**Palletizing robot for fruit packhouses**

**Who and why**
- Growers' cooperatives stack full fruit crates by hand. They buy through line integrators, who install and repair the machine.
- They need a floor-standing robot with its own crate gripper. A stop during harvest costs more than a small saving in price, so this is a middle-priced machine.
- Volume: 600 a year.

**Work**
- Take three crates side by side at a pitch of 365 mm, up to 30 kg each, and confirm that all three are there.
- Crate: 520 x 362 mm, 250 high. The rim is 32 deep and overhangs 14. The 362 mm end walls have ribs 52 and 140 mm either side of their middle.
- Rated load at the tool face: 180 kg, gripper included. Rated reach: 3,195 mm.
- Row centres lie 1.9 to 2.5 m from the robot's centre. Pallet deck at 150 mm, stack up to 1.9 m, with 50 mm of lift above it.
- Stations may stand anywhere round the robot, with no dead angle.
- Swing speed: at least 90°/s.

**Limits**
- Floor area of the fixed foot: 1.6 x 1.4 m, on a concrete slab.
- Complete mass up to 1,900 kg; heaviest single lift 1,250 kg.
- 0 to 40 °C, hosed down daily: drives and electrical housings to IP65.

**Must fit**
- Tool face ISO 9409-1-160-6-M10.
- Separate 400 V drive cabinet; air at 6 bar.
- ISO 10218-1.

**Safety and service**
- Crates stay held if power or air fails.
- Two people change any motor without dismantling the robot, and restore its zero without a survey.

**Maker**
- A machinery builder with machining, sheet-metal, welding and assembly shops. Foundries, forges, moulders, heat treaters, platers, electronics assemblers and drive suppliers are within reach.

# The design

**Reaching the far top row**

1. **A jointed arm.** A gantry over rows 2.5 m out on both sides spans more than 5 m and puts posts where the trucks drive. I use an arm on a turning column: shoulder 350 mm ahead of the turning axis, link arm 1,350, forearm 1,220, tool face 280 further out. With the link arm at its lower limit, 5° above level, and the forearm level, reach is 350 + 1,345 + 1,220 + 280 = 3,195 mm.

2. **A plinth 180 high.** For the highest, farthest row the wrist lies 1,870 out from the shoulder and 1,607 above it: 2,466 mm, against 2,570 stretched. With the foot on the floor it would need 2,587, which is out of reach.

3. **A driven wrist keeps the tool level.** Parallel rods would do it without a motor, but add pivots to seal and grease. The load 280 mm from the wrist axis makes 180 x 9.81 x 0.28 = 0.5 kN m, about 0.6 with the wrist's own weight. A small motor holds that.

**Holding 180 kg at full stretch**

4. **Two motor sizes, five reducers.** A1 turns the column, A2 the link arm, A3 the forearm, A5 the wrist and A6 the tool. Motor torque x ratio x 0.85 gives:

| Axis | Ratio | Continuous / peak, kN m | Static need, kN m |
|---|---|---|---|
| A1 | 189.6 | 5.8 / 14.5 | none |
| A2 | 210.8 | 6.5 / 16.1 | 11.0 |
| A3 | 194.1 | 5.9 / 14.9 | about 4.3 |
| A5 | 141.2 | 1.3 / 3.2 | about 0.6 |
| A6 | 89.7 | 0.8 / 2.1 | none |

   On A2 the payload makes 180 x 9.81 x 2.845 = 5.0 kN m. I estimate 6 for the arm itself.

5. **A gas-loaded cylinder relieves A2.** The motor alone is overloaded 1.7 times. The cylinder, bore 80 and rod 40, pulls on a 125 mm lever: 3,770 mm² x 14.1 MPa = 53 kN, or 6.6 kN m at full reach. The motor keeps 4.4. A coil spring with the same pull would store about 12 kJ and weigh some 80 kg at 600 MPa. If the gas is lost, the motor's peak still lowers the arm, but the brake must then hold 11,000 / 210.8 = 52 N m, which its supplier has to confirm.

6. **Iron near the shoulder, aluminium beyond the elbow.** Base, column and link arm are ductile iron. Forearm and wrist frame are A356-T6, because the same walls in iron weigh 2.6 times as much where they load A2 most. The link arm is hollow with 14 mm walls, about 265 x 168 at mid-length. At A2's peak plus the cylinder, 22.7 kN m, it sees about 40 MPa, allowing for its rounded corners; EN-GJS-500-7 bears 134 in notched fatigue. Each reducer's main bearings are the joint's only bearing. The forearm's 20 M12 screws hold 20 x 60 kN x 0.098 x 0.15 = 17.6 kN m by friction, above A3's peak of 14.9 only at full preload. A torque wrench's scatter of 1.6 leaves 11.0, so they need yield-controlled tightening or friction shims.

**Turning past a full circle**

7. **A trailing stop.** A fixed lug and pin, together 100 mm wide at a radius of 300, would block 19°. Instead a 56 mm pin pushes a slider 87 mm either way, which allows ±185° and buffers at ±187°. Behind each buffer a honeycomb block absorbs 100 kN x 63 mm = 6.3 kJ. I estimate an overrun at 6.0 kJ. That leaves only 5 %, so it must be worked out from the parts' masses; at 90°/s instead of 105 it would be 4.4 kJ. If the motor still pushes, 14.5 kN m x 63 / 300 = 3.0 kJ come on top, so end switches must first cut A1's torque, within the 19 ms that the last 2° take at 105°/s. Loaded at their tips, the pin bends with 435 MPa and the slider's dog with 516, so both are 42CrMo4, to be ordered quenched and tempered to a yield of at least 650.

8. **Cables through the middle.** A1 has a 90 mm tube. In the base, 2.4 m of cable lies on a tray like a clock spring and winds onto an HDPE drum, so it bends and hardly twists. At A6 a rotary union with slip rings passes air and signals. From the column the harness runs in conduit along the link arm, then inside the forearm.

**Carrying crates by their rims**

9. **Claws, not friction.** Squeezing 90 kg at a friction of 0.3 and 2 g takes 2.9 kN a jaw, which the crate walls would have to bear. Twelve aluminium claws reach 12 mm under the rims, between the ribs. An 80 mm cylinder holds each jaw with 4,712 mm² x 0.5 MPa = 2.36 kN at 5 bar. I estimate 2.13 kN when A1 brakes hardest. A pressure switch stops the robot below 5 bar, check valves trap the air, and one laser sensor watches each crate.

**Making 600 a year**

- Five large castings: sand-cast, since 600 a year doesn't repay metal moulds this size. Most faces that leave the mould with the pattern get 2° draft or more. Some core openings, such as the forearm's, later serve for access. The link arm's two reducer seats stand proud and are milled in one holding, so the axes stay parallel.
- Plinth: flame-cut plate and sawn flat bar, welded. Its four pads are ground afterwards in one holding.
- Brackets, access covers and jaw plates: laser-cut, some bent.
- Pinions: 16MnCr5, hobbed. Balancer rod, barrel and pins: turned, then ground or honed.
- Gripper frame: sawn slotted section, drilled for its joints.
- Bought: motors with brake and resolver, reducers, accumulators, seals, bearings, rails, pneumatics, connectors.

**Assembly and service**

1. Build the A1 reducer, column and base on a stand.
2. Screw the A2 and A3 reducers to the link arm on the bench; hang link arm and forearm.
3. Build the wrist with A6 and hang it by the A5 reducer. Each motor slides into mesh with its keyed pinion.
4. Pin in the balancer.
5. Feed in the cable set, tested with its plugs on, through the base window. Split clamps and glands close round it.
6. Lift the arm by four M20 eyes onto the plinth. A round and a diamond pin place it; eight M24 bolts hold it. Then fit the gripper.

To change a motor, first sling the arm or rest it on a buffer, because the brake leaves with the motor. On A2, also let out the balancer's oil once the arm is slung: its 6.6 kN m can lift the bare arm's 6. A gauge cartridge on each axis finds the zero notch again.

**Check against the brief**

- Volume: processes suit 600 a year. Price: not costed; this needs suppliers' quotes.
- 180 kg at 3,195 mm: met by motor torque and reach; reducer and bearing ratings to be confirmed by their supplier.
- Three 30 kg crates: 90 + about 70 for the gripper = 160 kg, met. Presence: each crate has its own sensor, detection to be tested.
- Rows and stack: met, 2,466 of 2,570 mm at the worst corner.
- No dead angle: met, 370°.
- Swing speed: to be confirmed with the motor supplier. The 90°/s asked for needs 2,840 rpm at the A1 motor; the 105°/s I aim at needs 3,320.
- Foot: 1,380 x 1,240 mm of 1,600 x 1,400, met. At full reach it tips without its five floor anchors; they and the slab are still to be sized.
- Mass: 1,653 kg complete, arm 1,093 kg; estimates within the limits of 1,900 and 1,250, to be weighed.
- IP65: provided for drives and both boxes, to be tested; the motors' order must still name it. Base, column and link arm are open and drain. The hose reaches the gripper too, so its valves, sensors and pressure switch are ordered to the same rating.
- 0 to 40 °C: the 6 mm² motor cores may carry 44 x 0.91 x 0.6 = 24 A against 23 A. Those 4 % leave out the heat of the coil's neighbouring turns, so a pass isn't shown: the cores' heating over a work cycle must be worked out. Motors, oil and electronics are to be tested.
- Tool face: six M10 on a 160 mm circle, met. 400 V and 6 bar: motors and air parts suit them, but the cabinet with its stop circuit isn't in the model yet and must be designed.
- ISO 10218-1: to be assessed. A1 to A3 have hard stops; A5 and A6 have software limits only.
- Crates held on failure: not met until both jaws have their rod locks, then to be tested.
- Motor change and zeroing: to be tested.

Weak spots, all still open:
- The jaws' margin in hard braking is only about 10 %. Both cylinders need a spring-applied rod lock, which also holds if a hose bursts. It must bear the 2.13 kN alone and fit on the 60 mm of rod that are free, or the cylinders have to be moved.
- Each jaw needs about 60 mm free beside the rims to open, so rows can't be set down touching. The buyer has yet to say whether such gaps will do; if not, the jaws must open another way.
- The balancer pulls 180 mm beside the A2 bearings and tilts them with 9.6 kN m at full reach, and with 61 kN x 0.18 m = 11 kN m in a fast move. Unless the reducer's supplier approves that load, the balancer has to move inward.
- The wound cable coil bends on an estimated 64 mm, below the 7.5 diameters (104 mm) usual for flexing motor cables. Its life needs a test. The drum must be reshaped until no cable bends on less than 104 mm, which may take a longer coil.

To do next. The model that follows has none of this yet, and all three points hold up its release:
1. Size the jaws' locks and find room for them.
2. Place A1's switches, check how fast they cut, and work out its overrun.
3. Lay out the coil anew and test it.

design.py (build123d, millimetres) builds the pieces and their assembly, and ends with product, the parts list, where each made piece names the folder of its shop programs. Its other words: bodies: what moves as one, the first standing still; joins: how the copies of a body hold; joints: a tree, each at 0 in the pose drawn; stops: copies that meet at the end of a range; loops: pins that close a linkage; couples: gears, screws, belts and cables; followers: pushed along until they touch; order: each copy with the way it comes from, and how far; show: about six seconds of the product at work; stands: false if it is held, hung or bolted down; mounted: what a wall, door or bench holds; pushed: stays until it is moved on; yearly: how many are made in a year; spec: the ratings, loads, sizes and flows of such a product; drives: what moves each axis; tools: tool points with their payload; harnesses: wires and cables with their ends, holds and runs, cut to length; tolerances: datums, sizes and fits that matter, by piece. Part 1 of 6:

FILE: design.py
"""Five-axis palletizing robot, 180 kg at 3,195 mm, on its plinth, with a gripper for three fruit crates.

The arm points to -x. "Near" is its left side (-y), "far" its right side (+y).
"""
from bisect import bisect
from functools import cache
from itertools import accumulate
from math import acos, atan2, cos, degrees, hypot, pi, radians, sin, tan
from typing import NamedTuple

from build123d import *


# ---------------------------------------------------------------- Standards and kinds of feature

PITCH = {3: 0.5, 4: 0.7, 5: 0.8, 6: 1, 8: 1.25, 10: 1.5, 12: 1.75, 16: 2, 20: 2.5, 24: 3}
CLEAR = {3: 3.4, 4: 4.5, 5: 5.5, 6: 6.6, 8: 9, 10: 11, 12: 13.5, 16: 17.5, 24: 26}
CAP_HEAD = {3: (5.5, 2.5), 4: (7, 3), 5: (8.5, 4), 6: (10, 5), 8: (13, 6), 10: (16, 8), 12: (18, 10), 16: (24, 14), 27: (40, 19)}  # ISO 4762: head, key
BUTTON_HEAD = {5: (9.5, 2.75, 3), 6: (10.5, 3.3, 4), 8: (14, 4.4, 5)}  # ISO 7380: head, height, key
WASHER = {6: (11, 1.6), 8: (15, 1.6), 10: (18, 2), 12: (24, 3)}  # ISO 10644, hardened and captive: diameter, thickness
DRILL_POINT = 118
PLAY, PRESS = 0.06, 0.06  # on the diameter, off and onto the shaft
DOWEL_PRESS = 0.02  # the shank of a diamond dowel is p6, so that it stays as it is turned
LEAD_IN = 0.6
PILOT = 3  # depth of the recesses that centre a reducer
RING_PLAY, RING_FLOAT = 0.02, 0.5  # a bearing's ring that slides into place: the middle of H7 or g6; a floating ring's room under its shoulder
STOCK, GROUND_STOCK = 3, 0.45  # on milled and on ground faces
DRAFT, PRINT = 2, 50  # degrees; length of a core print
CORD, GROOVE_WIDTH, GROOVE_DEPTH = 3, 4, 2.4  # face O-rings
LIP = 0.8  # how far the lip of a shaft seal is pressed back
CENTRE = ((0, 0),)


def up(x=0, y=0, z=0):
    return Plane((x, y, z), (1, 0, 0), (0, 0, 1))


def down(x=0, y=0, z=0):
    return Plane((x, y, z), (1, 0, 0), (0, 0, -1))


def near(x=0, y=0, z=0):
    return Plane((x, y, z), (1, 0, 0), (0, -1, 0))


def far(x=0, y=0, z=0):
    return Plane((x, y, z), (1, 0, 0), (0, 1, 0))


def rear(x=0, y=0, z=0):
    return Plane((x, y, z), (0, 1, 0), (1, 0, 0))


def polar(r, angle):
    return r * cos(radians(angle)), r * sin(radians(angle))


def radial(r, angle, z=0):
    """Looks away from the z axis."""
    return Plane((*polar(r, angle), z), (*polar(1, angle + 90), 0), (*polar(1, angle), 0))


def circle_of(d, count, start=None):
    """Spots on a pitch circle; without a start they straddle the x axis."""
    return [polar(d / 2, (180 / count if start is None else start) + 360 * k / count) for k in range(count)]


def corners(x, y):
    return [(x, y), (-x, y), (-x, -y), (x, -y)]


def pair(x, y=0):
    return [(-x, -y), (x, y)]


class Holes(NamedTuple):
    """Like holes that enter a plane whose normal points out of the metal."""
    plane: Plane
    spots: list
    d: float
    depth: float  # of the full diameter, or of the thread
    pitch: float = 0
    through: bool = False
    sink: tuple = (0, 0)  # counterbore: diameter, depth
    reamed: bool = False
    drilled: float = 0  # depth of the core hole, where it is not the usual one

    @property
    def core(self):
        return round(self.d - self.pitch + 1e-6, 1) if self.pitch else self.d - (0.2 if self.d <= 13 else 0.5) * self.reamed

    @property
    def core_depth(self):
        return self.drilled or self.depth + (0 if self.through else 3 * self.pitch + self.reamed)

    def places(self, lift=0):
        return [self.plane.location * Pos(x, y, lift - self.sink[1]) for x, y in self.spots]


def tapped(plane, spots, size, depth, pitch=None, **more):
    return Holes(plane, spots, size, depth, pitch or PITCH[size], **more)


def clear(plane, spots, size, depth, sunk=0, washer=False):
    room = WASHER[size][0] + 0.5 if washer else CAP_HEAD.get(size, (0,))[0] + 1.5
    return Holes(plane, spots, CLEAR[size], depth, through=True, sink=(room, sunk) if sunk else (0, 0))


class Seat(NamedTuple):
    """A round face or bore. The plane is its floor, and metal is taken from depth above it."""
    plane: Plane
    d: float
    depth: float
    inner: float = 0
    mouth: float = 0  # a bore that fits: the height of its chamfered mouth
    spots: list = CENTRE


class Pad(NamedTuple):
    """An oblong face. The plane is its floor, and metal is taken from depth above it."""
    plane: Plane
    length: float
    width: float
    depth: float
    spots: list = CENTRE
    corner: float = 10


class Bolts(NamedTuple):
    size: int
    circle: float
    count: int
    gaps: tuple = ()  # places that are left out

    def turned(self, angle):
        return [spot for k, spot in enumerate(circle_of(self.circle, self.count, 180 / self.count + angle)) if k not in self.gaps]

    @property
    def spots(self):
        return self.turned(0)


# ---------------------------------------------------------------- Skeleton

PLINTH_HEIGHT = 180
SHOULDER_X, SHOULDER_Z = -350, 675
LINK_LENGTH, FOREARM_LENGTH = 1350, 1220
FLANGE_X, FLANGE_Z = -280, -250
YAW, LEAN, RISE = 39, 24.5, 16.5  # plinth against the arm; link arm back from upright; forearm up from level
POSE = {"A1": -YAW, "A2": -90 - LEAN, "A3": 90 + LEAN - RISE, "A5": RISE, "A6": YAW}
RANGE = {"A1": (-185, 185), "A2": (-140, -5), "A3": (0, 155), "A5": (-120, 60), "A6": (-350, 350)}  # A5 follows A2 and A3
SPEED = {"A1": 105, "A2": 107, "A3": 114, "A5": 173, "A6": 242}
MASTER = {"A1": 0, "A2": -130, "A3": 110, "A5": 20, "A6": 0}  # where each gauge pin finds its notch
OVERRUN = 2  # degrees from the end of a range to its buffer

FLOOR = Rot(0, 0, YAW)
BASE = FLOOR * Pos(0, 0, PLINTH_HEIGHT)
COLUMN = Pos(0, 0, PLINTH_HEIGHT)
LINK = COLUMN * Pos(SHOULDER_X, 0, SHOULDER_Z) * Rot(0, LEAN, 0)
FOREARM = LINK * Pos(0, 0, LINK_LENGTH) * Rot(0, RISE - LEAN, 0)
WRIST = FOREARM * Pos(-FOREARM_LENGTH, 0, 0) * Rot(0, -RISE, 0)
TOOL = WRIST * Pos(FLANGE_X, 0, FLANGE_Z) * Rot(0, 0, YAW)

# ---------------------------------------------------------------- Drives


class Motor(NamedTuple):
    """A brushless servomotor with brake and resolver. Its flange face is z = 0, and its hollow shaft points to +z."""
    name: str
    side: float
    length: float
    flange: float
    spigot: float
    bolts: Bolts
    shaft: float
    nose: float  # how far the shaft stands out
    bore: float
    bore_depth: float
    key: tuple  # DIN 6885 A: width, height, length, depth in the pinion's shank
    end_screw: int
    watts: float
    stall: float  # N m, without end
    peak: float  # as the amplifier limits it
    kg: float
    power_plug: int

    @property
    def seal(self):
        return self.spigot + 8

    def plug(self, which):
        return self.power_plug if which == "power" else 23

    def socket(self, which):
        """The mouth of an angled M23 or M40 socket."""
        return near((self.side + self.plug(which) + 17) / 2, round(0.3 * self.side) - 18, -round(self.length * {"power": 0.62, "resolver": 0.9}[which]))


LARGE = Motor("Arm motor", 184, 330, 16, 130, Bolts(12, 215, 4), 40, 26, 25, 44, (8, 7, 36, 4), 8, 5500, 36, 90, 27, 40)
SMALL = Motor("Wrist motor", 116, 215, 12, 80, Bolts(8, 138, 4), 30, 20, 18, 32, (6, 6, 25, 3.5), 4, 2300, 11, 27, 7, 23)
CRANKS = 3
DISC_GAP, SHANK_PLAY = 0.1, 0.02
BACKLASH = 0.08  # modules, off each tooth
EFFICIENCY = 0.85


class Reducer(NamedTuple):
    """A two-stage cycloidal reducer. The carrier's face is z = 0, the back of the case z = length."""
    d: float
    bore: float  # of the case, for the main bearings
    nose: float  # of the carrier
    face: float  # carrier, in front of its first flange
    flange: float
    disc: float
    case_bolts: Bolts
    carrier_bolts: Bolts
    module: float
    sun: int
    spur: int
    gear_width: float
    journal: float
    kg: float
    tube: float = 0  # hollow ones: the cable tube, and the centre gear that turns round it
    wheel: int = 0
    wheel_z: float = 0
    wheel_pinion: int = 0
    wheel_bearing: tuple = ()  # over the wheel; it floats in the housing
    tube_seal: tuple = ()
    centre_bearing: tuple = ()  # under the sun, in the carrier; it locates the centre gear and bears its weight
    pins: int = 52
    tapped_case: bool = False

    @property
    def length(self):
        return self.face + 2 * self.flange + 2 * self.disc + 3

    @property
    def discs_from(self):
        return self.face + self.flange

    @property
    def discs_to(self):
        return self.discs_from + 2 * self.disc + 3 * DISC_GAP

    @property
    def end(self):
        return self.discs_to + self.flange

    @property
    def gear_z(self):
        return self.end + 1 if self.tube else 3

    @property
    def sun_z(self):
        return self.end + DISC_GAP

    @property
    def section(self):
        return (self.bore - self.nose) / 2

    @property
    def pin_circle(self):
        return round(self.bore - 0.7 * self.section)

    @property
    def pin(self):
        return round(pi * self.pin_circle / self.pins / 2)

    @property
    def throw(self):
        return round(0.28 * self.pin_circle / self.pins, 1)

    @property
    def eccentric(self):
        return round(1.4 * self.journal)

    @property
    def cranks(self):
        return circle_of(self.module * (self.sun + self.spur), CRANKS, 0)

    @property
    def posts(self):
        return circle_of(round(0.66 * self.pin_circle), CRANKS)

    @property
    def post(self):
        return round(0.15 * self.pin_circle)

    @property
    def carrier_seal(self):
        return round(self.module * (self.sun + 2 * self.spur + 2)) + 8

    @property
    def case_seal(self):
        return self.bore + 7

    @property
    def plugs(self):
        return pair(0, self.bore / 2 - 22)

    @property
    def drain(self):
        """An upright unit's lowest port, just over the oil seal and between two screws."""
        return tapped(radial(self.d / 2 - 1, 30, PILOT + 9 + self.seal_width), CENTRE, OIL_PLUG[0], 15, OIL_PLUG[1])

    @property
    def seal_width(self):
        return round(0.7 * self.section)

    @property
    def tube_seat(self):
        """A step over the seal's track, which passes through it untouched."""
        return self.tube + 1

    @property
    def pinion(self):
        return self.wheel_pinion or self.sun

    @property
    def motor_offset(self):
        return self.module * (self.wheel + self.wheel_pinion) / 2

    @property
    def inner_ratio(self):
        return self.pins * self.spur / self.sun + bool(self.tube)

    @property
    def ratio(self):
        return self.inner_ratio * (self.wheel / self.pinion if self.tube else 1)

    @property
    def bearing_z(self):
        return self.wheel_z + self.gear_width + 3

    @property
    def carrier_holes(self):
        return tapped(down(), self.carrier_bolts.spots, self.carrier_bolts.size, 2 * self.carrier_bolts.size)

    @property
    def case_holes(self):
        size, spots = self.case_bolts.size, self.case_bolts.spots
        if not self.tapped_case:
            return clear(down(), [(x, -y) for x, y in spots], size, self.length, sunk=self.length - 3 * size)
        return tapped(up(z=self.length), spots, size, 2.5 * size)


MOTOR_CORNERS = (2, 8, 14, 20)  # in a ring of 24, where the motor's screws stand
LEVER_WAY = (0, 1)  # in a ring of 24, where the link arm's lever joins its rim
A1 = Reducer(456, 372, 340, 14, 22, 19, Bolts(12, 426, 24), Bolts(16, 300, 18), 2, 63, 48, 18, 32, 115, 100, 140, 120, 30, (120, 150, 16), (100, 120, 12), (110, 140, 16))
A2 = Reducer(396, 332, 300, 24, 22, 20, Bolts(12, 368, 24, LEVER_WAY), Bolts(16, 268, 16), 1.5, 17, 64, 18, 30, 90, pins=56)
A3 = Reducer(296, 240, 220, 20, 18, 15, Bolts(10, 272, 20), Bolts(12, 196, 24, MOTOR_CORNERS), 1.25, 17, 55, 14, 24, 42, pins=60)
A5 = Reducer(196, 156, 142, 14, 13, 10, Bolts(6, 182, 24), Bolts(8, 126, 24, MOTOR_CORNERS), 1, 17, 40, 8, 14, 13, pins=60, tapped_case=True)
A6 = Reducer(224, 176, 160, 13, 11, 8, Bolts(8, 206, 12), Bolts(8, 136, 12), 1, 78, 33, 12, 12, 14, 65, 156, 132, 40, (75, 95, 10), (65, 80, 8), (70, 85, 7))
REDUCER = {"A1": A1, "A2": A2, "A3": A3, "A5": A5, "A6": A6}
MOTOR = {"A1": LARGE, "A2": LARGE, "A3": LARGE, "A5": SMALL, "A6": SMALL}
CARRIER_TURN = {"A1": 0, "A2": 0, "A3": -7.5, "A5": -7.5, "A6": 0}  # sets the carrier's screws between the motor's
CASE_TURN = {"A1": -YAW, "A2": LEAN, "A3": LEAN - RISE - CARRIER_TURN["A3"], "A5": RISE - CARRIER_TURN["A5"], "A6": -YAW}
OIL_PLUG = (16, 1.5)  # DIN 908
GAUGE_THREAD, GAUGE_REACH, GAUGE_GAP = 8, 26, 2  # a zeroing cartridge: its thread, its sprung pin at rest, and the air under that
GAUGE_HEAD, FLAT_GAUGE_HEAD = 24, 12  # its height with the cap; A1's is flat, and the stop pin passes it by 4
GAUGE_STRIP = [(-12, 14, 8), (-30, -72, 8), (-30, -90, 4), (30, -90, 4), (30, -72, 8), (12, 14, 8)]  # holds a cartridge beside an upright axis
STRIP_SHEET, STRIP_ROW, STRIP_PIN = 6, -80, (5, 16)
STRIP_SCREWS, STRIP_PINS = [(-9, STRIP_ROW), (9, STRIP_ROW)], [(-22, STRIP_ROW), (22, STRIP_ROW)]
STRIP_STAND = GAUGE_REACH + GAUGE_GAP - STRIP_SHEET
STRIP_CUTS = {
    "gauge": tapped(up(z=STRIP_SHEET), CENTRE, GAUGE_THREAD, STRIP_SHEET, through=True),
    "screws": clear(up(z=STRIP_SHEET), STRIP_SCREWS, 6, STRIP_SHEET),
    "pins": Holes(up(z=STRIP_SHEET), STRIP_PINS, STRIP_PIN[0], STRIP_SHEET, through=True, reamed=True),
}

# Seats along each axis
BASE_TOP = 245
DECK_SEAT, DECK_TOP, A1_MOTOR_Z = BASE_TOP + A1.length, 424, 436
LINK_SEAT = 131
A2_FACE, A3_FACE, A5_FACE = LINK_SEAT - A2.length, LINK_SEAT - A3.length, -25
TIP_SEAT = A5_FACE + A5.length
FLANGE_THICKNESS = 18
A6_FACE = FLANGE_Z + FLANGE_THICKNESS
WRIST_SEAT, WRIST_TOP = A6_FACE + A6.length, -55
MOTOR_WALL = {"A1": A1_MOTOR_Z - BASE_TOP, "A2": 36, "A3": 40, "A5": 32, "A6": WRIST_TOP - A6_FACE}  # carrier's face to motor's
CASE_WALL = {"A2": 28, "A3": 25, "A5": 24}
TUBE_LENGTH = {"A1": DECK_TOP - BASE_TOP + 6, "A6": WRIST_TOP - A6_FACE + 8}
TUBE_BORE = {"A1": 90, "A6": 60}
TUBE_PLAY = 1  # on the diameter, in the centre gear that spins round it
TUBE_COLLAR = (4, 4)  # how far it stands out, and its thickness
UNION_DRIVER = 4  # the rotary union's cross pin, which lies in two notches of the A6 tube
TUBE_NOTCHES = Pad(up(z=TUBE_LENGTH["A6"] - 5), A6.tube + 10, UNION_DRIVER + PLAY, 5, corner=0)


def carrier_spots(axis):
    return REDUCER[axis].carrier_bolts.turned(-CARRIER_TURN[axis])


def pinion_length(axis):
    r, m = REDUCER[axis], MOTOR[axis]
    reach = MOTOR_WALL[axis] - r.wheel_z + 1 if r.tube else MOTOR_WALL[axis] + r.gear_z + r.gear_width + 1
    return reach - m.nose + m.bore_depth


def turned_over(plane, z=0):
    return Plane(plane.origin + plane.z_dir * z, plane.x_dir, -plane.z_dir)


def notch(plane):
    """The cone in which a gauge pin finds its lowest point."""
    return Holes(plane, CENTRE, 6, 0.5)


def strip_cuts(face):
    """Where a gauge strip is screwed and pinned."""
    return {"strip screws": tapped(face, STRIP_SCREWS, 6, 12), "strip pins": Holes(face, STRIP_PINS, STRIP_PIN[0], STRIP_PIN[1] - STRIP_SHEET, reamed=True, drilled=10.5)}


def motor_wall_cuts(axis, face):
    """A wall with the reducer's carrier on one side and the motor on the other. face: the reducer's own frame."""
    r, m, wall = REDUCER[axis], MOTOR[axis], MOTOR_WALL[axis]
    back, size = turned_over(face, -wall), r.carrier_bolts.size
    covered = r.carrier_bolts.circle < m.bolts.circle  # these lie under the motor, on washers in aluminium
    return {
        f"{axis} lip": Seat(face.offset(PILOT), r.nose + 28, STOCK, r.nose - 20),
        f"{axis} carrier seat": Seat(face, r.nose, PILOT + STOCK, m.spigot - 20, PILOT),
        f"{axis} motor seat": Seat(back, max(r.carrier_bolts.circle + 26, m.bolts.circle + 31), STOCK, m.spigot - 20),
        f"{axis} motor bore": Seat(back.offset(-wall - 1), m.spigot, wall + 1, m.spigot - 20, wall + 1),
        f"{axis} carrier screws": clear(back, carrier_spots(axis), size, wall, sunk=covered and size + WASHER[size][1] + 1, washer=covered),
        f"{axis} motor screws": tapped(back, m.bolts.spots, m.bolts.size, 2 * m.bolts.size),
    }


def case_wall_cuts(axis, face):
    """A wall that closes the back of a reducer's case."""
    r, wall = REDUCER[axis], CASE_WALL[axis]
    seat, back = turned_over(face, r.length), face.offset(r.length + wall)
    return {
        f"{axis} case seat": Seat(seat, r.d, PILOT, r.bore - 20, PILOT),
        f"{axis} screw face": Seat(back, r.d - 2, STOCK, r.bore - 80),
        f"{axis} case screws": clear(back, r.case_bolts.spots, r.case_bolts.size, wall),
        f"{axis} oil plugs": tapped(back, r.plugs, OIL_PLUG[0], wall, OIL_PLUG[1], through=True),
    }


def gear_room_cuts(axis, face, top, way):
    """The housing over a hollow reducer: seats for the case, the centre gear's bearing, the tube's seal and the motor, which lies toward way."""
    r, m, wall = REDUCER[axis], MOTOR[axis], MOTOR_WALL[axis]
    (_, bearing, width), (_, seal, seal_width) = r.wheel_bearing, r.tube_seal
    shoulder = r.bearing_z + width + RING_FLOAT
    motor = up(*(face.origin + Vector(*polar(r.motor_offset, way), wall)))
    return {
        f"{axis} lip": Seat(turned_over(face, r.length - PILOT), r.d + 40, STOCK, r.d - 20),
        f"{axis} case seat": Seat(turned_over(face, r.length), r.d, PILOT + STOCK, r.bore - 40, PILOT),
        f"{axis} bearing seat": Seat(turned_over(face, shoulder), bearing + RING_PLAY, width + RING_FLOAT, r.tube - 20, width + RING_FLOAT - 2),  # H7: the tooth load stands still on this ring
        f"{axis} bearing relief": Seat(turned_over(face, shoulder + 2), bearing - 8, 2, r.tube - 20),
        f"{axis} case screws": tapped(turned_over(face, r.length), r.case_bolts.spots, r.case_bolts.size, 2 * r.case_bolts.size + 4),
        f"{axis} motor seat": Pad(motor, m.side + 10, m.side + 10, STOCK),
        f"{axis} seal seat": Seat(face.offset(top - seal_width), seal, seal_width, r.tube - 20, seal_width),
        f"{axis} tube way": Seat(face.offset(shoulder + 1), r.tube + 4, top - seal_width - shoulder - 1, r.tube - 20),
        f"{axis} motor bore": Seat(motor.offset(-6), m.spigot, 6, m.spigot - 20, 6),
        f"{axis} motor screws": tapped(motor, m.bolts.spots, m.bolts.size, 2 * m.bolts.size),
    }


# ---------------------------------------------------------------- Cable holders


class Clamp(NamedTuple):
    """A split block clamp. It stands on z = 0, and the cable runs along y."""
    bore: float

    @property
    def height(self):
        return self.bore + 18

    @property
    def spots(self):
        return pair(self.bore / 2 + 7)


class Gland(NamedTuple):
    thread: int
    pitch: float
    bore: float
    height: float
    kind: str = "cable gland"


ARM_CONDUIT, WRIST_CONDUIT = 32, 23  # bores of corrugated polyamide conduit; in the base and on the column's deck the cables lie in braid
TRUNK_CLAMP, DECK_CLAMP, ARM_CLAMP, WRIST_CLAMP = Clamp(38), Clamp(28), Clamp(42.5), Clamp(31)
CLAMP_WIDTH, CLAMP_SCREW = 30, 6
# The cable set passes the forearm with its plugs on (46 across at most). Elbow and exit glands are split, and close round it afterwards; each is drawn shut, as one piece
ARM_ELBOW, ELBOW_TUBE = Gland(63, 1.5, 36, 30, "split swept 90 degree conduit elbow, two shells and locknut,"), 44
EXIT_BORE, EXIT_FLANGE, EXIT_SCREWS, EXIT_NECK = 60, (86, 6), Bolts(5, 73, 4), 40
WRIST_GLAND, MOTOR_GLAND = (26, 36), (18.5, 22)  # bore, height; the two holes of the motor gland's seal are drawn as one
TOOL_GLAND = Gland(20, 1.5, 10.5, 20, "cable gland with two-hole seal")  # both holes drawn as one
POWER_GLAND, LIGHT_GLAND, SIGNAL_GLAND = Gland(25, 1.5, 14.4, 24, "EMC cable gland"), Gland(16, 1.5, 9, 20, "EMC cable gland"), Gland(12, 1.5, 6.2, 18)
RESOLVER_GLAND = SIGNAL_GLAND._replace(kind=POWER_GLAND.kind)
GLANDS = {"Arm elbow": ARM_ELBOW, "Tool gland": TOOL_GLAND, "Power gland": POWER_GLAND, "Light power gland": LIGHT_GLAND, "Signal gland": SIGNAL_GLAND, "Resolver gland": RESOLVER_GLAND}
GLAND_THREAD = 10
ELBOW_RADIUS, ELBOW_NUT, ELBOW_AIM = 85, 8, 30  # it is locked so many degrees above the forearm's line
BRACKET_SHEET, BRACKET_RADIUS = 6, 8

# ---------------------------------------------------------------- Plinth and base

PLINTH_LENGTH, PLINTH_WIDTH, PLINTH_PLATE, PLINTH_WALL = 1380, 1240, 30, 10
PLINTH_PAD, PAD_STOCK = (100, 230, 10), 5  # one under each corner of the foot, milled to suit the welded plate; all four are then ground in one holding
PLINTH_RIB = PLINTH_HEIGHT - PLINTH_PAD[2] - PLINTH_PLATE  # the height of the flat bar for ribs and sides
ANCHOR_HOLE, ANCHOR_RADIUS, REAR_ANCHOR_Y = 45, 490, 270  # two stand behind, one each side of the boxes
ANCHOR_SPOTS = circle_of(2 * ANCHOR_RADIUS, 4, 0)[1:] + [(ANCHOR_RADIUS, -REAR_ANCHOR_Y), (ANCHOR_RADIUS, REAR_ANCHOR_Y)]
FOOT, FOOT_CORNER, FOOT_HEIGHT, FOOT_SOLE, FOOT_PAD = 830, 120, 58, 6, 76
FOOT_BOLT_OUT, FOOT_BOLT_IN, FOOT_SPOT_FACE = 360, 268, (50, STOCK)
FOOT_SPOTS = corners(FOOT_BOLT_OUT, FOOT_BOLT_IN) + corners(FOOT_BOLT_IN, FOOT_BOLT_OUT)  # eight M24
PAD_RADIUS, PAD_BOLT = polar(FOOT_BOLT_OUT + FOOT_BOLT_IN, 45)[0], polar(FOOT_BOLT_OUT - FOOT_BOLT_IN, 45)[1]  # a pad lies across the diagonal, under two bolts
# DIN 6321: a round pin places the foot, and a diamond pin opposite only clocks it; at e8 in H7 they forgive 0.1 to 0.2 on their distance
FOOT_PIN, FOOT_PIN_SHANK, FOOT_PIN_NOSE, FOOT_PIN_LAND, FOOT_PIN_RADIUS = (20, 25), (12, 18), 4, 5, 422
FOOT_PIN_SPOTS, FOOT_PIN_PRESS = circle_of(2 * FOOT_PIN_RADIUS, 2, 45), 0.02  # the shank is n6, and goes in up to the head
# Four swivel eyes M20 of 2 t lift the folded arm (A1 0, A2 -140, A3 155) level, from a spreader 1,200 long across it. They come off in service
LIFTING_EYES = tapped(up(z=FOOT_HEIGHT), corners(345, 345), 20, 36, sink=FOOT_SPOT_FACE)
BASE_SHELL = [(406, FOOT_SOLE + 10), (384, 150, 45), (262, 192, 50), (226, BASE_TOP - 2, 12), (A1.nose / 2 + 13, BASE_TOP - 2), (A1.nose / 2 + 12, BASE_TOP + PILOT + STOCK)]
BASE_WALL = 34  # under the reducer
BASE_ROOM = [(393, FOOT_SOLE), (372, 140, 34), (254, 180, 60), (226, BASE_TOP - BASE_WALL - STOCK, 10)]
BOX_Y, BOX_Z = 94, 104  # the two boxes behind the base
BOX_WIDTH, BOX_HEIGHT, BOX_DEPTH, BOX_WALL, BOX_CORNER = 180, 160, 130, 5, 24
BOX_SCREW, BOX_SPOTS = 6, corners(BOX_WIDTH / 2 - 9, BOX_HEIGHT / 2 - 9)
BOX_THREADS = {"lid": tapped(up(z=BOX_DEPTH), BOX_SPOTS, BOX_SCREW, 16), "back": tapped(down(), BOX_SPOTS, BOX_SCREW, 16)}
BOX_BACK_SPOTS = [(x + shift, y) for shift in (-BOX_Y, BOX_Y) for x, y in BOX_SPOTS]
LID, GASKET, GASKET_STOP = 4, 2, (6.4, 12, 1.6)  # an ISO 7089 washer in each corner stops the gasket's squeeze at a fifth
PANEL_LENGTH, PANEL_HEIGHT, PANEL_SHEET, PANEL_SPOTS = 412, 164, 6, corners(195, 60)  # the gland plate, which carries both boxes and the cable set
BASE_WINDOW, BOX_BOSS = (356, 116), (PANEL_LENGTH + 8, PANEL_HEIGHT + 8)
BASE_EARTH = up(394, -BOX_Y, BOX_Z + BOX_BOSS[1] / 2 - STOCK)  # for the earth lead from the cabinet, and the bond to the connector box
CLAMP_ARM, CLAMP_ARM_AT = (70, 226, 8), (130, -40)  # width, length, thickness; its lower face on the gland plate
CLAMP_ARM_THREADS = tapped(up(0, CLAMP_ARM[1] - 36, CLAMP_ARM[2]).rotated((0, 0, -60)), TRUNK_CLAMP.spots, CLAMP_SCREW, CLAMP_ARM[2], through=True)
TRAY, TRAY_SHEET, TRAY_DRAIN, TRAY_SCREWS = 800, 2, 20, Bolts(6, 824, 8)  # an octagon under the base, on which the trunk's coil glides
# A1 turns more than once, so its stop trails: a pin under the column pushes a slider to one of two buffers
# Behind each buffer a crush block takes an overrun at full speed, reach and load at 100 kN, and is then replaced.
# That force bends the pin with 440 MPa and the dog with 520 MPa at most
STOP_PIN, STOP_PIN_RADIUS, STOP_PIN_END, STOP_PIN_DEPTH = 56, 300, 266, 55
TROUGH, TROUGH_PLAY = up(293, 0, BASE_TOP - 2), 0.5
SLIDER, DOG, DOG_ROOT, A1_BUFFER = (55, 90, 40), (36, 44, 60), 10, 10
CRUSH_BLOCK, CRUSH_STROKE = 105, 63
SLIDER_TRAVEL = round(polar(STOP_PIN_RADIUS, RANGE["A1"][1] + OVERRUN - 180)[1] + (STOP_PIN + DOG[1]) / 2)
TROUGH_LENGTH = SLIDER[1] + 2 * (SLIDER_TRAVEL + A1_BUFFER + CRUSH_BLOCK)
TROUGH_BOSS, TROUGH_CORNER = (110, TROUGH_LENGTH + 50), 54  # its round ends leave the way to two foot bolts free
TROUGH_SPOTS, STOP_COVER = [spot for y in (45, 105, 200) for spot in corners(41, y)], 20
STOP_COVER_CUTS = {
    "slot": Pad(up(z=-0.5), DOG[0] + 2, DOG[1] + 2 * (DOG_ROOT + SLIDER_TRAVEL + A1_BUFFER + CRUSH_STROKE + 5), STOP_COVER + 0.5),
    "screws": clear(up(z=STOP_COVER), TROUGH_SPOTS, 12, STOP_COVER, sunk=12.5),
}
DOG_CUTS = {
    "faces": Pad(rear(-DOG[0] / 2 - 1, 0, 40), 40, 80, (SLIDER[0] + DOG[0]) / 2 + 1, pair(DOG[1] / 2 + 20), DOG_ROOT),
    "sides": Pad(up(), 24, SLIDER[1] + 30, DOG[2], pair(DOG[0] / 2 + 12)),
}
A1_STRIP = radial(A1.d / 2 + STRIP_STAND, 90, 310)
TOOLING_HOLE = 7  # holds a casting on the mill's table
PLINTH_CUTS = {
    "foot bolts": tapped(up(z=PLINTH_PLATE), FOOT_SPOTS, 24, PLINTH_PLATE, through=True),
    "locating pins": Holes(up(z=PLINTH_PLATE), circle_of(2 * FOOT_PIN_RADIUS, 4), FOOT_PIN_SHANK[0], 12, reamed=True, drilled=12.5),  # either diagonal takes the pins
}
PAD_CUTS = {
    "foot bolts": clear(up(z=PLINTH_PAD[2]), pair(0, PAD_BOLT), 24, PLINTH_PAD[2]),
    "locating pin": Holes(up(z=PLINTH_PAD[2]), [(FOOT_PIN_RADIUS - PAD_RADIUS, 0)], FOOT_PIN_SHANK[0], PLINTH_PAD[2], through=True, reamed=True),
}
BASE_CUTS = {
    "soles": Seat(down(), FOOT_PAD + 4, STOCK, spots=FOOT_SPOTS),
    "locating pins": Holes(down(z=FOOT_SOLE), [(x, -y) for x, y in FOOT_PIN_SPOTS], FOOT_PIN[0], FOOT_PIN[1] - 3, reamed=True),
    "tray screws": tapped(down(z=FOOT_SOLE), TRAY_SCREWS.spots, TRAY_SCREWS.size, 12),
    "screw face": Seat(down(z=BASE_TOP - BASE_WALL), A1.carrier_bolts.circle + 30, STOCK, A1.carrier_bolts.circle - 30),
    "foot bolts": clear(up(z=FOOT_HEIGHT), FOOT_SPOTS, 24, FOOT_HEIGHT)._replace(sink=FOOT_SPOT_FACE),
    "lifting eyes": LIFTING_EYES,
    "earth face": Seat(BASE_EARTH, 24, STOCK),
    "earth stud": tapped(BASE_EARTH, CENTRE, 6, 13),
    "A1 lip": Seat(up(z=BASE_TOP + PILOT), A1.nose + 28, STOCK, A1.nose - 20),
    "A1 carrier seat": Seat(up(z=BASE_TOP), A1.nose, PILOT + STOCK, 80, PILOT),
    "A1 carrier screws": clear(down(z=BASE_TOP - BASE_WALL), carrier_spots("A1"), A1.carrier_bolts.size, BASE_WALL),
    "trough face": Pad(TROUGH, TROUGH_BOSS[0] + 12, TROUGH_BOSS[1] + 12, STOCK),
    "trough": Pad(TROUGH.offset(-SLIDER[2] - TROUGH_PLAY), SLIDER[0] + TROUGH_PLAY, TROUGH_LENGTH, SLIDER[2] + TROUGH_PLAY),
    "cover screws": tapped(TROUGH, TROUGH_SPOTS, 12, 26),
    "strip face": Pad(up(0, A1_STRIP.origin.Y + 12, A1_STRIP.origin.Z + STRIP_ROW - 12), 100, 24, 28),
}
BASE_BOX_FACE = Pad(rear(FOOT / 2 + 5, 0, BOX_Z), PANEL_LENGTH + 60, PANEL_HEIGHT + 60, STOCK)
BASE_SIDE_HOLES = {
    "plate screws": tapped(BASE_BOX_FACE.plane, PANEL_SPOTS, 8, 18),
    "room for the boxes' screws": Holes(BASE_BOX_FACE.plane, BOX_BACK_SPOTS, 13, 8),
    "trough drain": Holes(rear(TROUGH.origin.X + TROUGH_BOSS[0] / 2 + 2, 0, TROUGH.origin.Z - SLIDER[2] + 2), CENTRE, 8, 30),
    **strip_cuts(A1_STRIP),
}
BASE_TOOLING = Holes(up(z=FOOT_HEIGHT), corners(200, 385), TOOLING_HOLE, FOOT_HEIGHT, through=True)


LEVER, PIVOT_DISTANCE, PIVOT_DIP = 125, 700, 11  # the pin's radius on the link arm; the pivot from A2, and its angle below level
BOSS_Y, BALANCER_Y = 240, 266  # inside the hub, 180 from the A2 bearings, which it tilts with 6.8 to 9.6 kN m
PIVOT_X, PIVOT_Z = SHOULDER_X + polar(PIVOT_DISTANCE, -PIVOT_DIP)[0], SHOULDER_Z + polar(PIVOT_DISTANCE, -PIVOT_DIP)[1]
LEVER_X, LEVER_Z = polar(LEVER, -PIVOT_DIP)
PIVOT_SEAT, LEVER_SEAT = far(PIVOT_X, BOSS_Y, PIVOT_Z), far(LEVER_X, BOSS_Y, LEVER_Z)
PIN_SHANK, PIN_DEPTH, PIN_PRESS, PIN_WASHER, PIN_SCREW = 56, 62, 0.09, 12, 16
PIN_TIP = 32  # its end is a cone, cut off at this diameter
PIN_RELIEF = (3, 0.3)  # a round undercut at the journal's shoulder: width, depth
EYE_BEARING, EYE_BEARING_EDGE = (45, 85, 28), 1.3  # sealed spherical roller bearing BS2-2209-2RS
CIRCLIP, CIRCLIP_GROOVE = 3, (88.5, 3.15)  # DIN 472 for a bore of 85: thickness; diameter, width
PIN_SHOULDER = BALANCER_Y - BOSS_Y - EYE_BEARING[2] / 2
PIN_END = PIN_SHOULDER + EYE_BEARING[2]
PIN_BORE = clear(up(z=PIN_END), CENTRE, PIN_SCREW, PIN_DEPTH + PIN_END)
EYE, EYE_WIDTH, EYE_NECK, EYE_REACH = 112, 46, 52, 95
BORE, BARREL, BARREL_LENGTH, SPIGOT = 80, 100, 230, 15  # the stroke reaches 9 degrees of A2 beyond the forward buffer
BARREL_LEAD_IN = (1.5, 4)  # at 20 degrees, for the seals
ROD, ROD_THREAD, ROD_PITCH, STUD = 40, 27, 2, 32
STUD_RELIEF, STUD_ROOT = 5, 1.2  # DIN 76 B: its length, and the radius at the shoulder
ROD_NECK, ROD_FLATS = (38, 34, 3), (32, 20)  # it stays outside the wiper and under the seals' lips: diameter, length, lead-in; across, length
PISTON_HOLES = Holes(down(), circle_of(52, 4), 10, 12)  # for a face pin wrench
EYE_SCREW, EYE_SCREW_GRIP, EYE_SCREW_BORES = 50, 17, (28, 42)  # it holds the rear eye from the bottom's air side
EYE_PIN, EYE_PIN_SPOT = (6, 16), (18, 15)  # clocks that eye
BOTTOM, BOTTOM_THICKNESS, HEAD_THICKNESS = 138, 30, 58
ROD_SOCKET, SOCKET_GROOVE = 14, (44.8, 5, 9)  # the rod's end in the piston, and the O-ring that keeps oil from the thread: diameter, from, to
PISTON, PISTON_LENGTH = BORE - 0.5, STUD + ROD_SOCKET  # only its two guide bands touch the bore
PISTON_SEAL, GUIDE_BAND = (70, BORE, 7.5), (75, BORE - PLAY, 9.5)
PISTON_GROOVES = [(GUIDE_BAND[0], 3, 12.7), (PISTON_SEAL[0], 19, 27), (GUIDE_BAND[0], 33.3, 43)]  # ISO 10766 and ISO 5597: diameter, from, to
SPIGOT_GROOVE = (BORE - 2 * GROOVE_DEPTH, 7, 7 + GROOVE_WIDTH)
BARREL_FROM = EYE_REACH + BOTTOM_THICKNESS
HEAD_FROM = BARREL_FROM + BARREL_LENGTH
ROD_LENGTH = PIVOT_DISTANCE - LEVER - EYE_REACH - (BARREL_FROM + SPIGOT + 5 + STUD)
TIE_SCREWS = Bolts(12, 116, 4)
ROD_SEAL, ROD_BUSH, ROD_WIPER = (ROD, 50, 8), (ROD + 0.08, 44, 50), (ROD, 50, 7)  # the bush backs the seal, and closes to 40.02 as it is pressed in
ACCUMULATOR, ACCUMULATOR_LENGTH, ACCUMULATOR_THREAD, ACCUMULATOR_STUD = 104, 195, (18, 1.5), 14
GALLERY_Y, ACCUMULATOR_X, OIL_WAY_Y = 118, (0, 112), 31
HEAD_HALF, HEAD_TOP, HEAD_OUT = 58, 138, 142
HEAD_OUTLINE = [(-HEAD_HALF, -HEAD_HALF, 14), (HEAD_HALF, -HEAD_HALF, 14), (HEAD_HALF, 10, 30), (HEAD_TOP, 80, 14), (HEAD_TOP, HEAD_OUT, 8), (-HEAD_HALF, HEAD_OUT, 8)]
PORT, BREATHER = (14, 1.5), (8, 1)
PORT_STUD, PORT_SEAL = 12, 1.5
BONDED_SEALS = {PORT[0]: (14.7, 22), ACCUMULATOR_THREAD[0]: (18.7, 26)}  # one on the milled face of each oil port: bore, outside
EYE_CUTS = {
    "bearing seat": Seat(up(z=-EYE_BEARING[2] / 2), EYE_BEARING[1], (EYE_WIDTH + EYE_BEARING[2]) / 2, 66, (EYE_WIDTH + EYE_BEARING[2]) / 2),
    "shoulder": Seat(up(z=-EYE_WIDTH / 2 - 1), EYE_BEARING[1] - 9, (EYE_WIDTH - EYE_BEARING[2]) / 2 + 1, 66),
    "neck face": Seat(rear(EYE_REACH), 72, STOCK),
    "neck thread": tapped(rear(EYE_REACH), CENTRE, ROD_THREAD, STUD + 4, ROD_PITCH, drilled=STUD + 9),
    "dowel": Holes(rear(EYE_REACH), [EYE_PIN_SPOT], EYE_PIN[0], EYE_PIN[1] / 2 + 1, reamed=True),
}
BOTTOM_CUTS = {
    "tie screws": clear(down(), TIE_SCREWS.spots, TIE_SCREWS.size, BOTTOM_THICKNESS),
    "breather": tapped(down(), [(0, -32)], BREATHER[0], 10, BREATHER[1], drilled=BOTTOM_THICKNESS + SPIGOT + 1),
    "dowel": Holes(down(), [(EYE_PIN_SPOT[0], -EYE_PIN_SPOT[1])], EYE_PIN[0], EYE_PIN[1] / 2, reamed=True),
}
ROD_CUTS = [Pad(radial(ROD_FLATS[0] / 2, angle, ROD_LENGTH - ROD_NECK[1] / 2), ROD + 10, ROD_FLATS[1], (ROD - ROD_FLATS[0]) / 2, corner=0) for angle in (0, 180)]
HEAD_CUTS = {
    "seal seat": Seat(down(z=ROD_SEAL[2] - SPIGOT), ROD_SEAL[1], ROD_SEAL[2], 30, ROD_SEAL[2]),
    "bush seat": Seat(down(z=ROD_SEAL[2] + ROD_BUSH[2] - SPIGOT), *ROD_BUSH[1:], 30, ROD_BUSH[2]),
    "wiper seat": Seat(up(z=HEAD_THICKNESS - ROD_WIPER[2]), *ROD_WIPER[1:], 30, ROD_WIPER[2]),
    "rod way": Seat(up(z=ROD_SEAL[2] + ROD_BUSH[2] - SPIGOT - 1), ROD + 1, 10, 30),
    "tie screws": tapped(down(), TIE_SCREWS.spots, TIE_SCREWS.size, 34),
    "oil way": Holes(down(z=-SPIGOT), [(0, -OIL_WAY_Y)], 8, SPIGOT + HEAD_THICKNESS / 2),
    "accumulator ports": tapped(down(), [(x, -GALLERY_Y) for x in ACCUMULATOR_X], ACCUMULATOR_THREAD[0], 16, ACCUMULATOR_THREAD[1], drilled=37),
}
HEAD_PORTS = {
    "Fill valve": tapped(rear(HEAD_TOP - STOCK, GALLERY_Y, HEAD_THICKNESS / 2), CENTRE, PORT[0], 13, PORT[1], drilled=100),
    "Pressure gauge": tapped(far(0, HEAD_OUT - STOCK, HEAD_THICKNESS / 2), CENTRE, PORT[0], 13, PORT[1], drilled=HEAD_OUT - STOCK - OIL_WAY_Y),
    "Burst disc": tapped(turned_over(rear(STOCK - HEAD_HALF, GALLERY_Y, HEAD_THICKNESS / 2)), CENTRE, PORT[0], 13, PORT[1], drilled=100),
}
HEAD_PORT_FACES = {f"{name} face": Seat(port.plane, 28, STOCK) for name, port in HEAD_PORTS.items()}


def pin_cone(d):
    """How deep the cone on a counterbalance pin lies at this diameter."""
    return PIN_DEPTH - (d - PIN_TIP) / 2 / tan(radians(DRILL_POINT / 2))


def pin_seat_cuts(face, pad, stock=STOCK):
    """A counterbalance pin is pressed to the floor of this bore, and a screw through it holds it there."""
    floor = face.offset(-PIN_DEPTH)
    return {"pin face": Seat(face, pad + 4, stock), "pin bore": Seat(floor, PIN_SHANK, PIN_DEPTH, 0, PIN_DEPTH), "pin screw": tapped(floor, CENTRE, PIN_SCREW, 29)}



LINK_PARTING = 215
A2_BUFFER, A2_BUFFER_SPOTS, BUFFER_FOOT = (50, 58, 40), pair(0, 15), 12
A2_STOP_RADIUS, A2_STOP_Y = 250, 91
A2_STOP_NEAR, A2_STOP_FAR = A2_STOP_Y - A2_BUFFER[1] / 2, A2_STOP_Y + A2_BUFFER[1] / 2
HORNS = {"forward": (180, 1), "back": (111, -1)}  # on the link arm: the face's angle from the rear, and which way round it looks
HORN_OUTLINE = [(209, 0), (283, 0), (283, 50, 24), (191, 110)]  # at the parting: along the face, behind it
HORN_BACK = 16  # beyond the parting
A2_GAUGE_RADIUS, A2_GAUGE_ANGLE, A2_NOTCH_Y = 262, 24, LINK_SEAT - PILOT


def horn_face(angle, sense, radius=A2_STOP_RADIUS, y=A2_STOP_Y):
    """The middle of the face that bears on a buffer, from its hub's axis; it leans by the draft."""
    ahead = Vector(polar(1, angle + 90 * sense))
    x, z, _ = Vector(polar(radius, angle)) - ahead * (LINK_PARTING - y) * tan(radians(DRAFT))
    return Plane((x, y, z), (cos(radians(angle)), 0, sin(radians(angle))), (ahead.X, -tan(radians(DRAFT)), ahead.Y))


def stop_face(which):
    """The column's face that stands one buffer from the horn when A2 has overrun its range."""
    a2 = RANGE["A2"][1] + OVERRUN if which == "forward" else RANGE["A2"][0] - OVERRUN
    return turned_over(Plane(Pos(SHOULDER_X, 0, SHOULDER_Z) * Rot(0, -90 - a2, 0) * horn_face(*HORNS[which]).location), A2_BUFFER[2])


# ---------------------------------------------------------------- Back stop of A3

# When the arm stretches beyond its range, a lug on the forearm meets a buffer on a third horn, in the gap between the two castings
A3_BACK_BUFFER, A3_BACK_BUFFER_SPOTS = (56, 26, 30), pair(15)
A3_STOP_RADIUS, A3_STOP_Y = 194, 117
A3_STOP_NEAR = A3_STOP_Y - A3_BACK_BUFFER[1] / 2
A3_HORN, A3_HORN_OUTLINE = (50, 1), [(160, 0), (227, 0), (227, 34, 16), (142, 80)]  # as those of A2
A3_HORN_FACE = horn_face(*A3_HORN, A3_STOP_RADIUS, A3_STOP_Y)
A3_LUG_FACE = Plane(Rot(0, RANGE["A3"][0] - OVERRUN - 90, 0) * A3_HORN_FACE.location).offset(A3_BACK_BUFFER[2])
A3_LUG_TOP = Plane(A3_LUG_FACE.from_local_coords((0, A3_BACK_BUFFER[1] / 2)), A3_LUG_FACE.x_dir, (0, 1, 0))  # from the middle of that face's edge
A3_LUG, A3_LUG_HEIGHT = [(32, 0, 3), (-33, 0, 3), (-82, -104, 6), (12, -55, 20)], 42  # it stands on the hub's rim and the far wall

# ---------------------------------------------------------------- Column

DECK, DECK_FLANGE_TOP, DECK_CROWN = 244, 382, 198  # radius, height, radius
RING_PROFILE = [(212, A2_FACE, 8), (216, -62, 60), (186, -132, 9)]  # radius, y
RECESS = [(154, 0, 0, A2_FACE - MOTOR_WALL["A2"] - STOCK), (198, 20, -9, -244)]  # radius, shift in x and z, y
# x; bottom, top; near, far; fullness
CHEEK = [(-500, 545, 800, -100, 8, 4), (-460, 470, 835, -112, 10, 4), (-410, 420, 862, -122, 12, 4), (-350, 395, 880, -134, 12, 4.5),
         (-290, 378, 888, -150, 12, 4.5), (-230, 362, 878, -166, 10, 4.5), (-150, 352, 834, -188, -24, 4.5), (-80, 352, 774, -204, -66, 4.5),
         (-20, 352, 706, -212, -88, 4.5), (100, 352, 644, -206, -116, 4), (190, 354, 560, -178, -112, 3.5), (250, 358, 440, -146, -104, 3)]
COLUMN_WALL = 17
CHEEK_WINDOW = (-75, 505, 72)  # x, z, diameter
GROMMET, GROMMET_SEAT = (20, CHEEK_WINDOW[2] + 1, 30), near(CHEEK_WINDOW[0], -62, CHEEK_WINDOW[1])  # bore, outside, length
# z; front, back; near, far; fullness
OUTRIGGER = [(350, 40, 236, 98, 226, 3.5), (415, 92, 308, 102, 214, 4), (480, 195, 366, 110, 206, 4), (540, 284, 390, 124, 206, 4)]
OUTRIGGER_WALL = 26  # measured level
OUTRIGGER_WINDOW = (290, 468, 36)  # x, z, diameter
PIVOT_BOSS = (58, 118, BOSS_Y - 5)  # radius, near and far end; as cast it stays 8 from the eye
PIN_PAD = 74  # stands on that boss and is faced right across, 3 from the eye
COLUMN_TOP, COLUMN_FEET = up(SHOULDER_X, 0, 897), [(-20, -24), (66, -88)]  # the casting stands on these under the mill
STOP_RIB = [(-325, 388), (-235, 346), (-170, 346), (-170, 420), (-290, 452), (-325, 452)]  # x, z; it meets the forward buffer
STOP_LUG, STOP_LUG_ROOT = [polar(205, 52), polar(205, 28), (*polar(278, 35), 20), polar(278, 52)], -50  # about A2; it carries the back buffer
GAUGE_EAR = [polar(232, 40), (*polar(242, 19), 12), (*polar(279, 20), 12), (*polar(296, 31), 12), polar(274, 40)]
STOP_PIN_SEAT, STOP_PIN_BOSS = down(-STOP_PIN_RADIUS, 0, DECK_SEAT - PILOT), 102
CLAMP_POST = up(0, 92, 456)
CABLE_EAR = up(-112, 244, 386)
DECK_OIL = up(38, 150, DECK_TOP - STOCK)
COLUMN_TABS = Holes(up(z=DECK_FLANGE_TOP - 8), [(0, DECK + 16), (-190, -196), (190, -196)], TOOLING_HOLE, 24, through=True)  # hold the casting, and are milled off last
COLUMN_CUTS = {
    **gear_room_cuts("A1", up(z=BASE_TOP), DECK_TOP - BASE_TOP, 0),
    **motor_wall_cuts("A2", far(SHOULDER_X, A2_FACE, SHOULDER_Z)),
    **pin_seat_cuts(PIVOT_SEAT, PIN_PAD),
    "stop pin face": Seat(STOP_PIN_SEAT, STOP_PIN + 12, STOCK, STOP_PIN - 20),
    "stop pin bore": Seat(STOP_PIN_SEAT.offset(-STOP_PIN_DEPTH), STOP_PIN, STOP_PIN_DEPTH, 0, STOP_PIN_DEPTH),
    "post face": Pad(CLAMP_POST, 90, 50, STOCK),
    "post screws": tapped(CLAMP_POST, pair(22), 8, 18),
    "oil face": Seat(DECK_OIL, 30, STOCK),
    "ear face": Pad(CABLE_EAR, 100, 60, STOCK),
    "ear screws": tapped(CABLE_EAR, pair(24), 8, 18),
    "far tab": Pad(far(0, DECK + 1, DECK_FLANGE_TOP - 20), 56, 50, 36),
    "near tabs": Pad(near(0, -184, DECK_FLANGE_TOP - 20), 56, 36, 36, [(x, 0) for x, _ in COLUMN_TABS.spots[1:]]),
    "A1 oil plugs": tapped(DECK_OIL, CENTRE, OIL_PLUG[0], 34, OIL_PLUG[1], through=True),
}
A2_GAUGE_Y = A2_NOTCH_Y - GAUGE_GAP - GAUGE_REACH
COLUMN_GAUGE = tapped(near(SHOULDER_X, A2_GAUGE_Y, SHOULDER_Z), [polar(A2_GAUGE_RADIUS, A2_GAUGE_ANGLE)], GAUGE_THREAD, A2_STOP_FAR - A2_GAUGE_Y, through=True)
BACK_BUFFER_SCREWS = tapped(stop_face("back"), A2_BUFFER_SPOTS, 8, 20)
COLUMN_TOOLING = [Holes(far(PIVOT_X, PIVOT_BOSS[2], PIVOT_Z), [polar(46, a) for a in (-25, -80)], TOOLING_HOLE, PIVOT_BOSS[2] - PIVOT_BOSS[1], through=True),
                  Holes(far(SHOULDER_X - 15, 12, 428), CENTRE, TOOLING_HOLE, 146, through=True),
                  Holes(near(SHOULDER_X, A2_GAUGE_Y, SHOULDER_Z), [polar(281, 30)], TOOLING_HOLE, COLUMN_GAUGE.depth, through=True),
                  Holes(CABLE_EAR.offset(-8), [(-38, -38)], TOOLING_HOLE, 26, through=True)]
# The driver hangs from the bracket through the A1 tube, and holds the trunk at both ends of its upright stretch, which so turns with the column untwisted
TRUNK_BRACKET, TRUNK_BRACKET_Y = (76, 80, 100), TRUNK_CLAMP.height / 2 + BRACKET_SHEET  # width, foot, upright; its outer face
DRIVER, DRIVER_CORNER, DRIVER_Z, DRIVER_WAIST = (66, 192, 616), 20, 14, (36, 130, 430)  # as the bracket; corners; its sole; width, from, to
COIL_CLAMP = up(0, DRIVER[1] - 32, BRACKET_SHEET).rotated((0, 0, -60))
# The coil winds onto a snail of two half circles on the driver's foot. Its horn leads the second turn round the clamp, from whose middle the sizes count
DRUM_RADII, DRUM_HEIGHT, DRUM_START = (100, 134), 40, 165
DRUM_POCKET = [(37, 18), (37, -25), (70, -92), (28, -112), (-14, -72), (-35, -22), (-35, 0)]
DRUM_SLOT = Pad(up(0, (BRACKET_SHEET + BRACKET_RADIUS) / 2, BRACKET_SHEET - 0.5), DRIVER[0] + 10, 20, DRUM_HEIGHT + 0.5, corner=6)
DRUM_HOLES = clear(up(z=BRACKET_SHEET + DRUM_HEIGHT), [(20, 40), (20, 100)], 6, DRUM_HEIGHT)
DRIVER_SPOTS = [(x, z) for x, _ in TRUNK_CLAMP.spots for z in (40, 85)]
TRUNK_BRACKET_CUTS = {
    "foot screws": clear(up(0, CLAMP_POST.origin.Y - TRUNK_BRACKET_Y, BRACKET_SHEET), COLUMN_CUTS["post screws"].spots, 8, BRACKET_SHEET),
    "driver screws": clear(near(), DRIVER_SPOTS, 6, BRACKET_SHEET),
}
DRIVER_NOTCHES = Pad(near(0, BRACKET_SHEET + 0.5, sum(DRIVER_WAIST[1:]) / 2), 40, DRIVER_WAIST[2] - DRIVER_WAIST[1], BRACKET_SHEET + 0.5, pair(DRIVER_WAIST[0] / 2 + 20))
DRIVER_CUTS = {
    "screws": tapped(near(0, 0, CLAMP_POST.origin.Z - DRIVER_Z), DRIVER_SPOTS, 6, BRACKET_SHEET, through=True),
    "upper clamp": clear(far(0, BRACKET_SHEET, DRIVER[2] - 20), TRUNK_CLAMP.spots, CLAMP_SCREW, BRACKET_SHEET),
    "lower clamp": tapped(COIL_CLAMP, TRUNK_CLAMP.spots, CLAMP_SCREW, BRACKET_SHEET, through=True),
    "drum screws": tapped(up(z=BRACKET_SHEET), DRUM_HOLES.spots, 6, BRACKET_SHEET, through=True),
}
LOOP_PLATE = [(-48, -20, 8), (130, -20, 8), (130, 52, 8), (60, 52, 20), (-4, 142, 8), (-48, 142, 8)]
DECK_THREADS = tapped(up(94, 18, BRACKET_SHEET).rotated((0, 0, 25)), DECK_CLAMP.spots, CLAMP_SCREW, BRACKET_SHEET, through=True)
LOOP_THREADS = tapped(up(-28, 98, BRACKET_SHEET).rotated((0, 0, 90)), ARM_CLAMP.spots, CLAMP_SCREW, BRACKET_SHEET, through=True)

# ---------------------------------------------------------------- Link arm

# z; front, back; near, far; fullness
LINK_ROWS = [(0, -221, 219, 140, 304, 5), (100, -217, 200, 139, 305, 4.6), (200, -206, 166, 138, 305, 4.2), (300, -196, 138, 137, 305, 3.8),
             (420, -186, 116, 137, 305, 3.5), (560, -172, 109, 137, 305, 3.4), (720, -155, 110, 137, 305, 3.4), (920, -142, 113, 137, 305, 3.4),
             (1090, -139, 122, 137, 305, 3.7), (1230, -146, 140, 138, 303, 4.2), (1350, -152, 152, 140, 298, 5)]
LINK_WALL, LINK_PAD_Y = 14, 312  # the pads under plastic clamps, the buffer and the unsealed covers stay as cast
LINK_HUBS = {"A2": (0, 226), "A3": (LINK_LENGTH, 166)}  # z, radius
LINK_RECESS = {"A2": 206, "A3": 151}  # radius behind each hub's wall
# Each reducer sits on a flat ring, which stands 5 proud. Its screws come through its own case into the hub's wall, so no head bears on the casting
# Both rings are milled in one holding, and a round and a diamond pin on each locate its reducer
LINK_STOCK = 5  # on the milled faces of this long casting
SEAT_HEIGHT, SEAT_MARGIN, HUB_PIN = 5, 4, (10, 24)
HUB_PIN_PLAY = 0.2  # off the diamond pin's head, for the jig's pitch; the screws' friction carries the torque
HUB_SEATS = {axis: near(0, LINK_SEAT, z) for axis, (z, _) in LINK_HUBS.items()}
HUB_PIN_SPOTS = {axis: pair(0, REDUCER[axis].case_bolts.circle / 2) for axis in LINK_HUBS}
LEVER_BOSS, LEVER_WEB = 108, (-15, 64)  # it carries the counterbalance's pin; the angle and width of its web to the rim
ROD_SWEEP, RIM_CUT_Y = (-90, 34), BOSS_Y - 4  # between these angles the hub's rim is low, for the counterbalance's rod
LINK_EARTH = far(30, LINK_PAD_Y, 478)
LINK_HOLE = (-8, 892, 46)  # x, z, diameter
LINK_WINDOWS = [(-25, 570), LINK_HOLE[:2]]
LINK_CLAMPS = [(-18, 420), (-18, 740), (-18, 1000)]
WINDOW, COVER, COVER_SHEET, COVER_SCREWS = 70, 112, 2, Bolts(5, 94, 4)
A2_NOTCH = notch(near(y=A2_NOTCH_Y))._replace(spots=[polar(A2_GAUGE_RADIUS, A2_GAUGE_ANGLE - 90 - MASTER["A2"])])
A3_BUFFER, A3_BUFFER_HEIGHT = (8, 960), 60
A3_BUFFER_OUTLINE = [(-60, -35, 8), (38, -35, 8), (38, 35, 8), (-30, 35, 8)]
A3_BUFFER_SPOTS = pair(0, 18)
LINK_CUTS = {
    **{f"{axis} {name}": cut for axis, seat in HUB_SEATS.items() for r in [REDUCER[axis]] for name, cut in {
        "case seat": Seat(seat, r.d + 3 * SEAT_MARGIN, LINK_STOCK, r.bore - 20),
        "case screws": tapped(seat, [(x, -z) for x, z in r.case_bolts.spots], r.case_bolts.size, CASE_WALL[axis], through=True),
        "dowels": Holes(seat, HUB_PIN_SPOTS[axis], HUB_PIN[0], 13, reamed=True, drilled=13.5),
        "oil plugs": tapped(turned_over(seat, -CASE_WALL[axis]), r.plugs, OIL_PLUG[0], CASE_WALL[axis], OIL_PLUG[1], through=True),  # taper plugs, which seal in the thread
    }.items()},
    "gate": Seat(down(0, LINK_PARTING, -LINK_HUBS["A2"][1] - 1), 38, LINK_STOCK),
    **pin_seat_cuts(LEVER_SEAT, LEVER_BOSS, LINK_STOCK),
    "earth pad": Seat(LINK_EARTH, 34, LINK_STOCK),
    "earth stud": tapped(LINK_EARTH, CENTRE, 6, 13),
    "clamp screws": tapped(far(y=LINK_PAD_Y), [(x + u, -z) for x, z in LINK_CLAMPS for u, _ in ARM_CLAMP.spots], CLAMP_SCREW, 13),
    "cover screws": tapped(far(y=LINK_PAD_Y), [(x + u, v - z) for x, z in LINK_WINDOWS for u, v in COVER_SCREWS.spots], COVER_SCREWS.size, 12),
    "notch pad": Seat(A2_NOTCH.plane, 36, LINK_STOCK, spots=A2_NOTCH.spots),
    "notch": A2_NOTCH,
    "A2 buffer screws": tapped(horn_face(*HORNS["forward"]), A2_BUFFER_SPOTS, 8, 20),
    "A3 buffer screws": tapped(near(A3_BUFFER[0], LINK_SEAT, A3_BUFFER[1]), A3_BUFFER_SPOTS, 10, 24, through=True),
    "A3 back buffer screws": tapped(Plane(Pos(0, 0, LINK_LENGTH) * A3_HORN_FACE.location), A3_BACK_BUFFER_SPOTS, 6, 20),
}

# ---------------------------------------------------------------- Forearm

# x; bottom, top; near, far; fullness; height of the crease along the near side
FOREARM_ROWS = [(-1220, -122, 120, -8, 84, 5, 0), (-1110, -118, 100, -12, 90, 5, 0), (-980, -103, 91, -36, 94, 5, 0), (-800, -105, 104, -62, 95, 5.5, 0),
                (-620, -111, 121, -80, 95, 6, 6), (-430, -117, 137, -94, 95, 6, 15), (-220, -134, 159, -106, 95, 6, 22), (-100, -155, 170, -106, 93, 6, 20),
                (0, -160, 175, -96, 90, 6, 10), (90, -118, 177, -92, 86, 6, 4), (150, -30, 178, -84, 78, 5, 0), (178, 50, 172, -70, 66, 4, 0), (188, 84, 152, -50, 50, 3, 0)]
FOREARM_PARTING, FOREARM_WALL, FOREARM_PAD_Y = 24, 12, 100
ELBOW_HUB = (170, -108, 98)  # radius; near, far
ELBOW_RECESS = (128, 140)  # radius at the floor and at the rim
TIP_HUB = (127, -14, 94)
A5_GAUGE_RADIUS, A5_GAUGE_ANGLE = 116.5, 200
PIPE_SEAT, PIPE, PIPE_FLANGE, PIPE_SCREWS = far(-420, FOREARM_PAD_Y, 55), 70, (98, 8), Bolts(6, 85, 4)
PIPE_LENGTH = LINK_PAD_Y + ARM_CLAMP.height / 2 - ELBOW_RADIUS - ELBOW_NUT - FOREARM_PAD_Y  # the elbow's mouth lies in the plane of the link arm's clamps
PIPE_THREAD = tapped(up(z=PIPE_LENGTH), CENTRE, ARM_ELBOW.thread, 14, ARM_ELBOW.pitch)  # EN 60423, M63x1.5
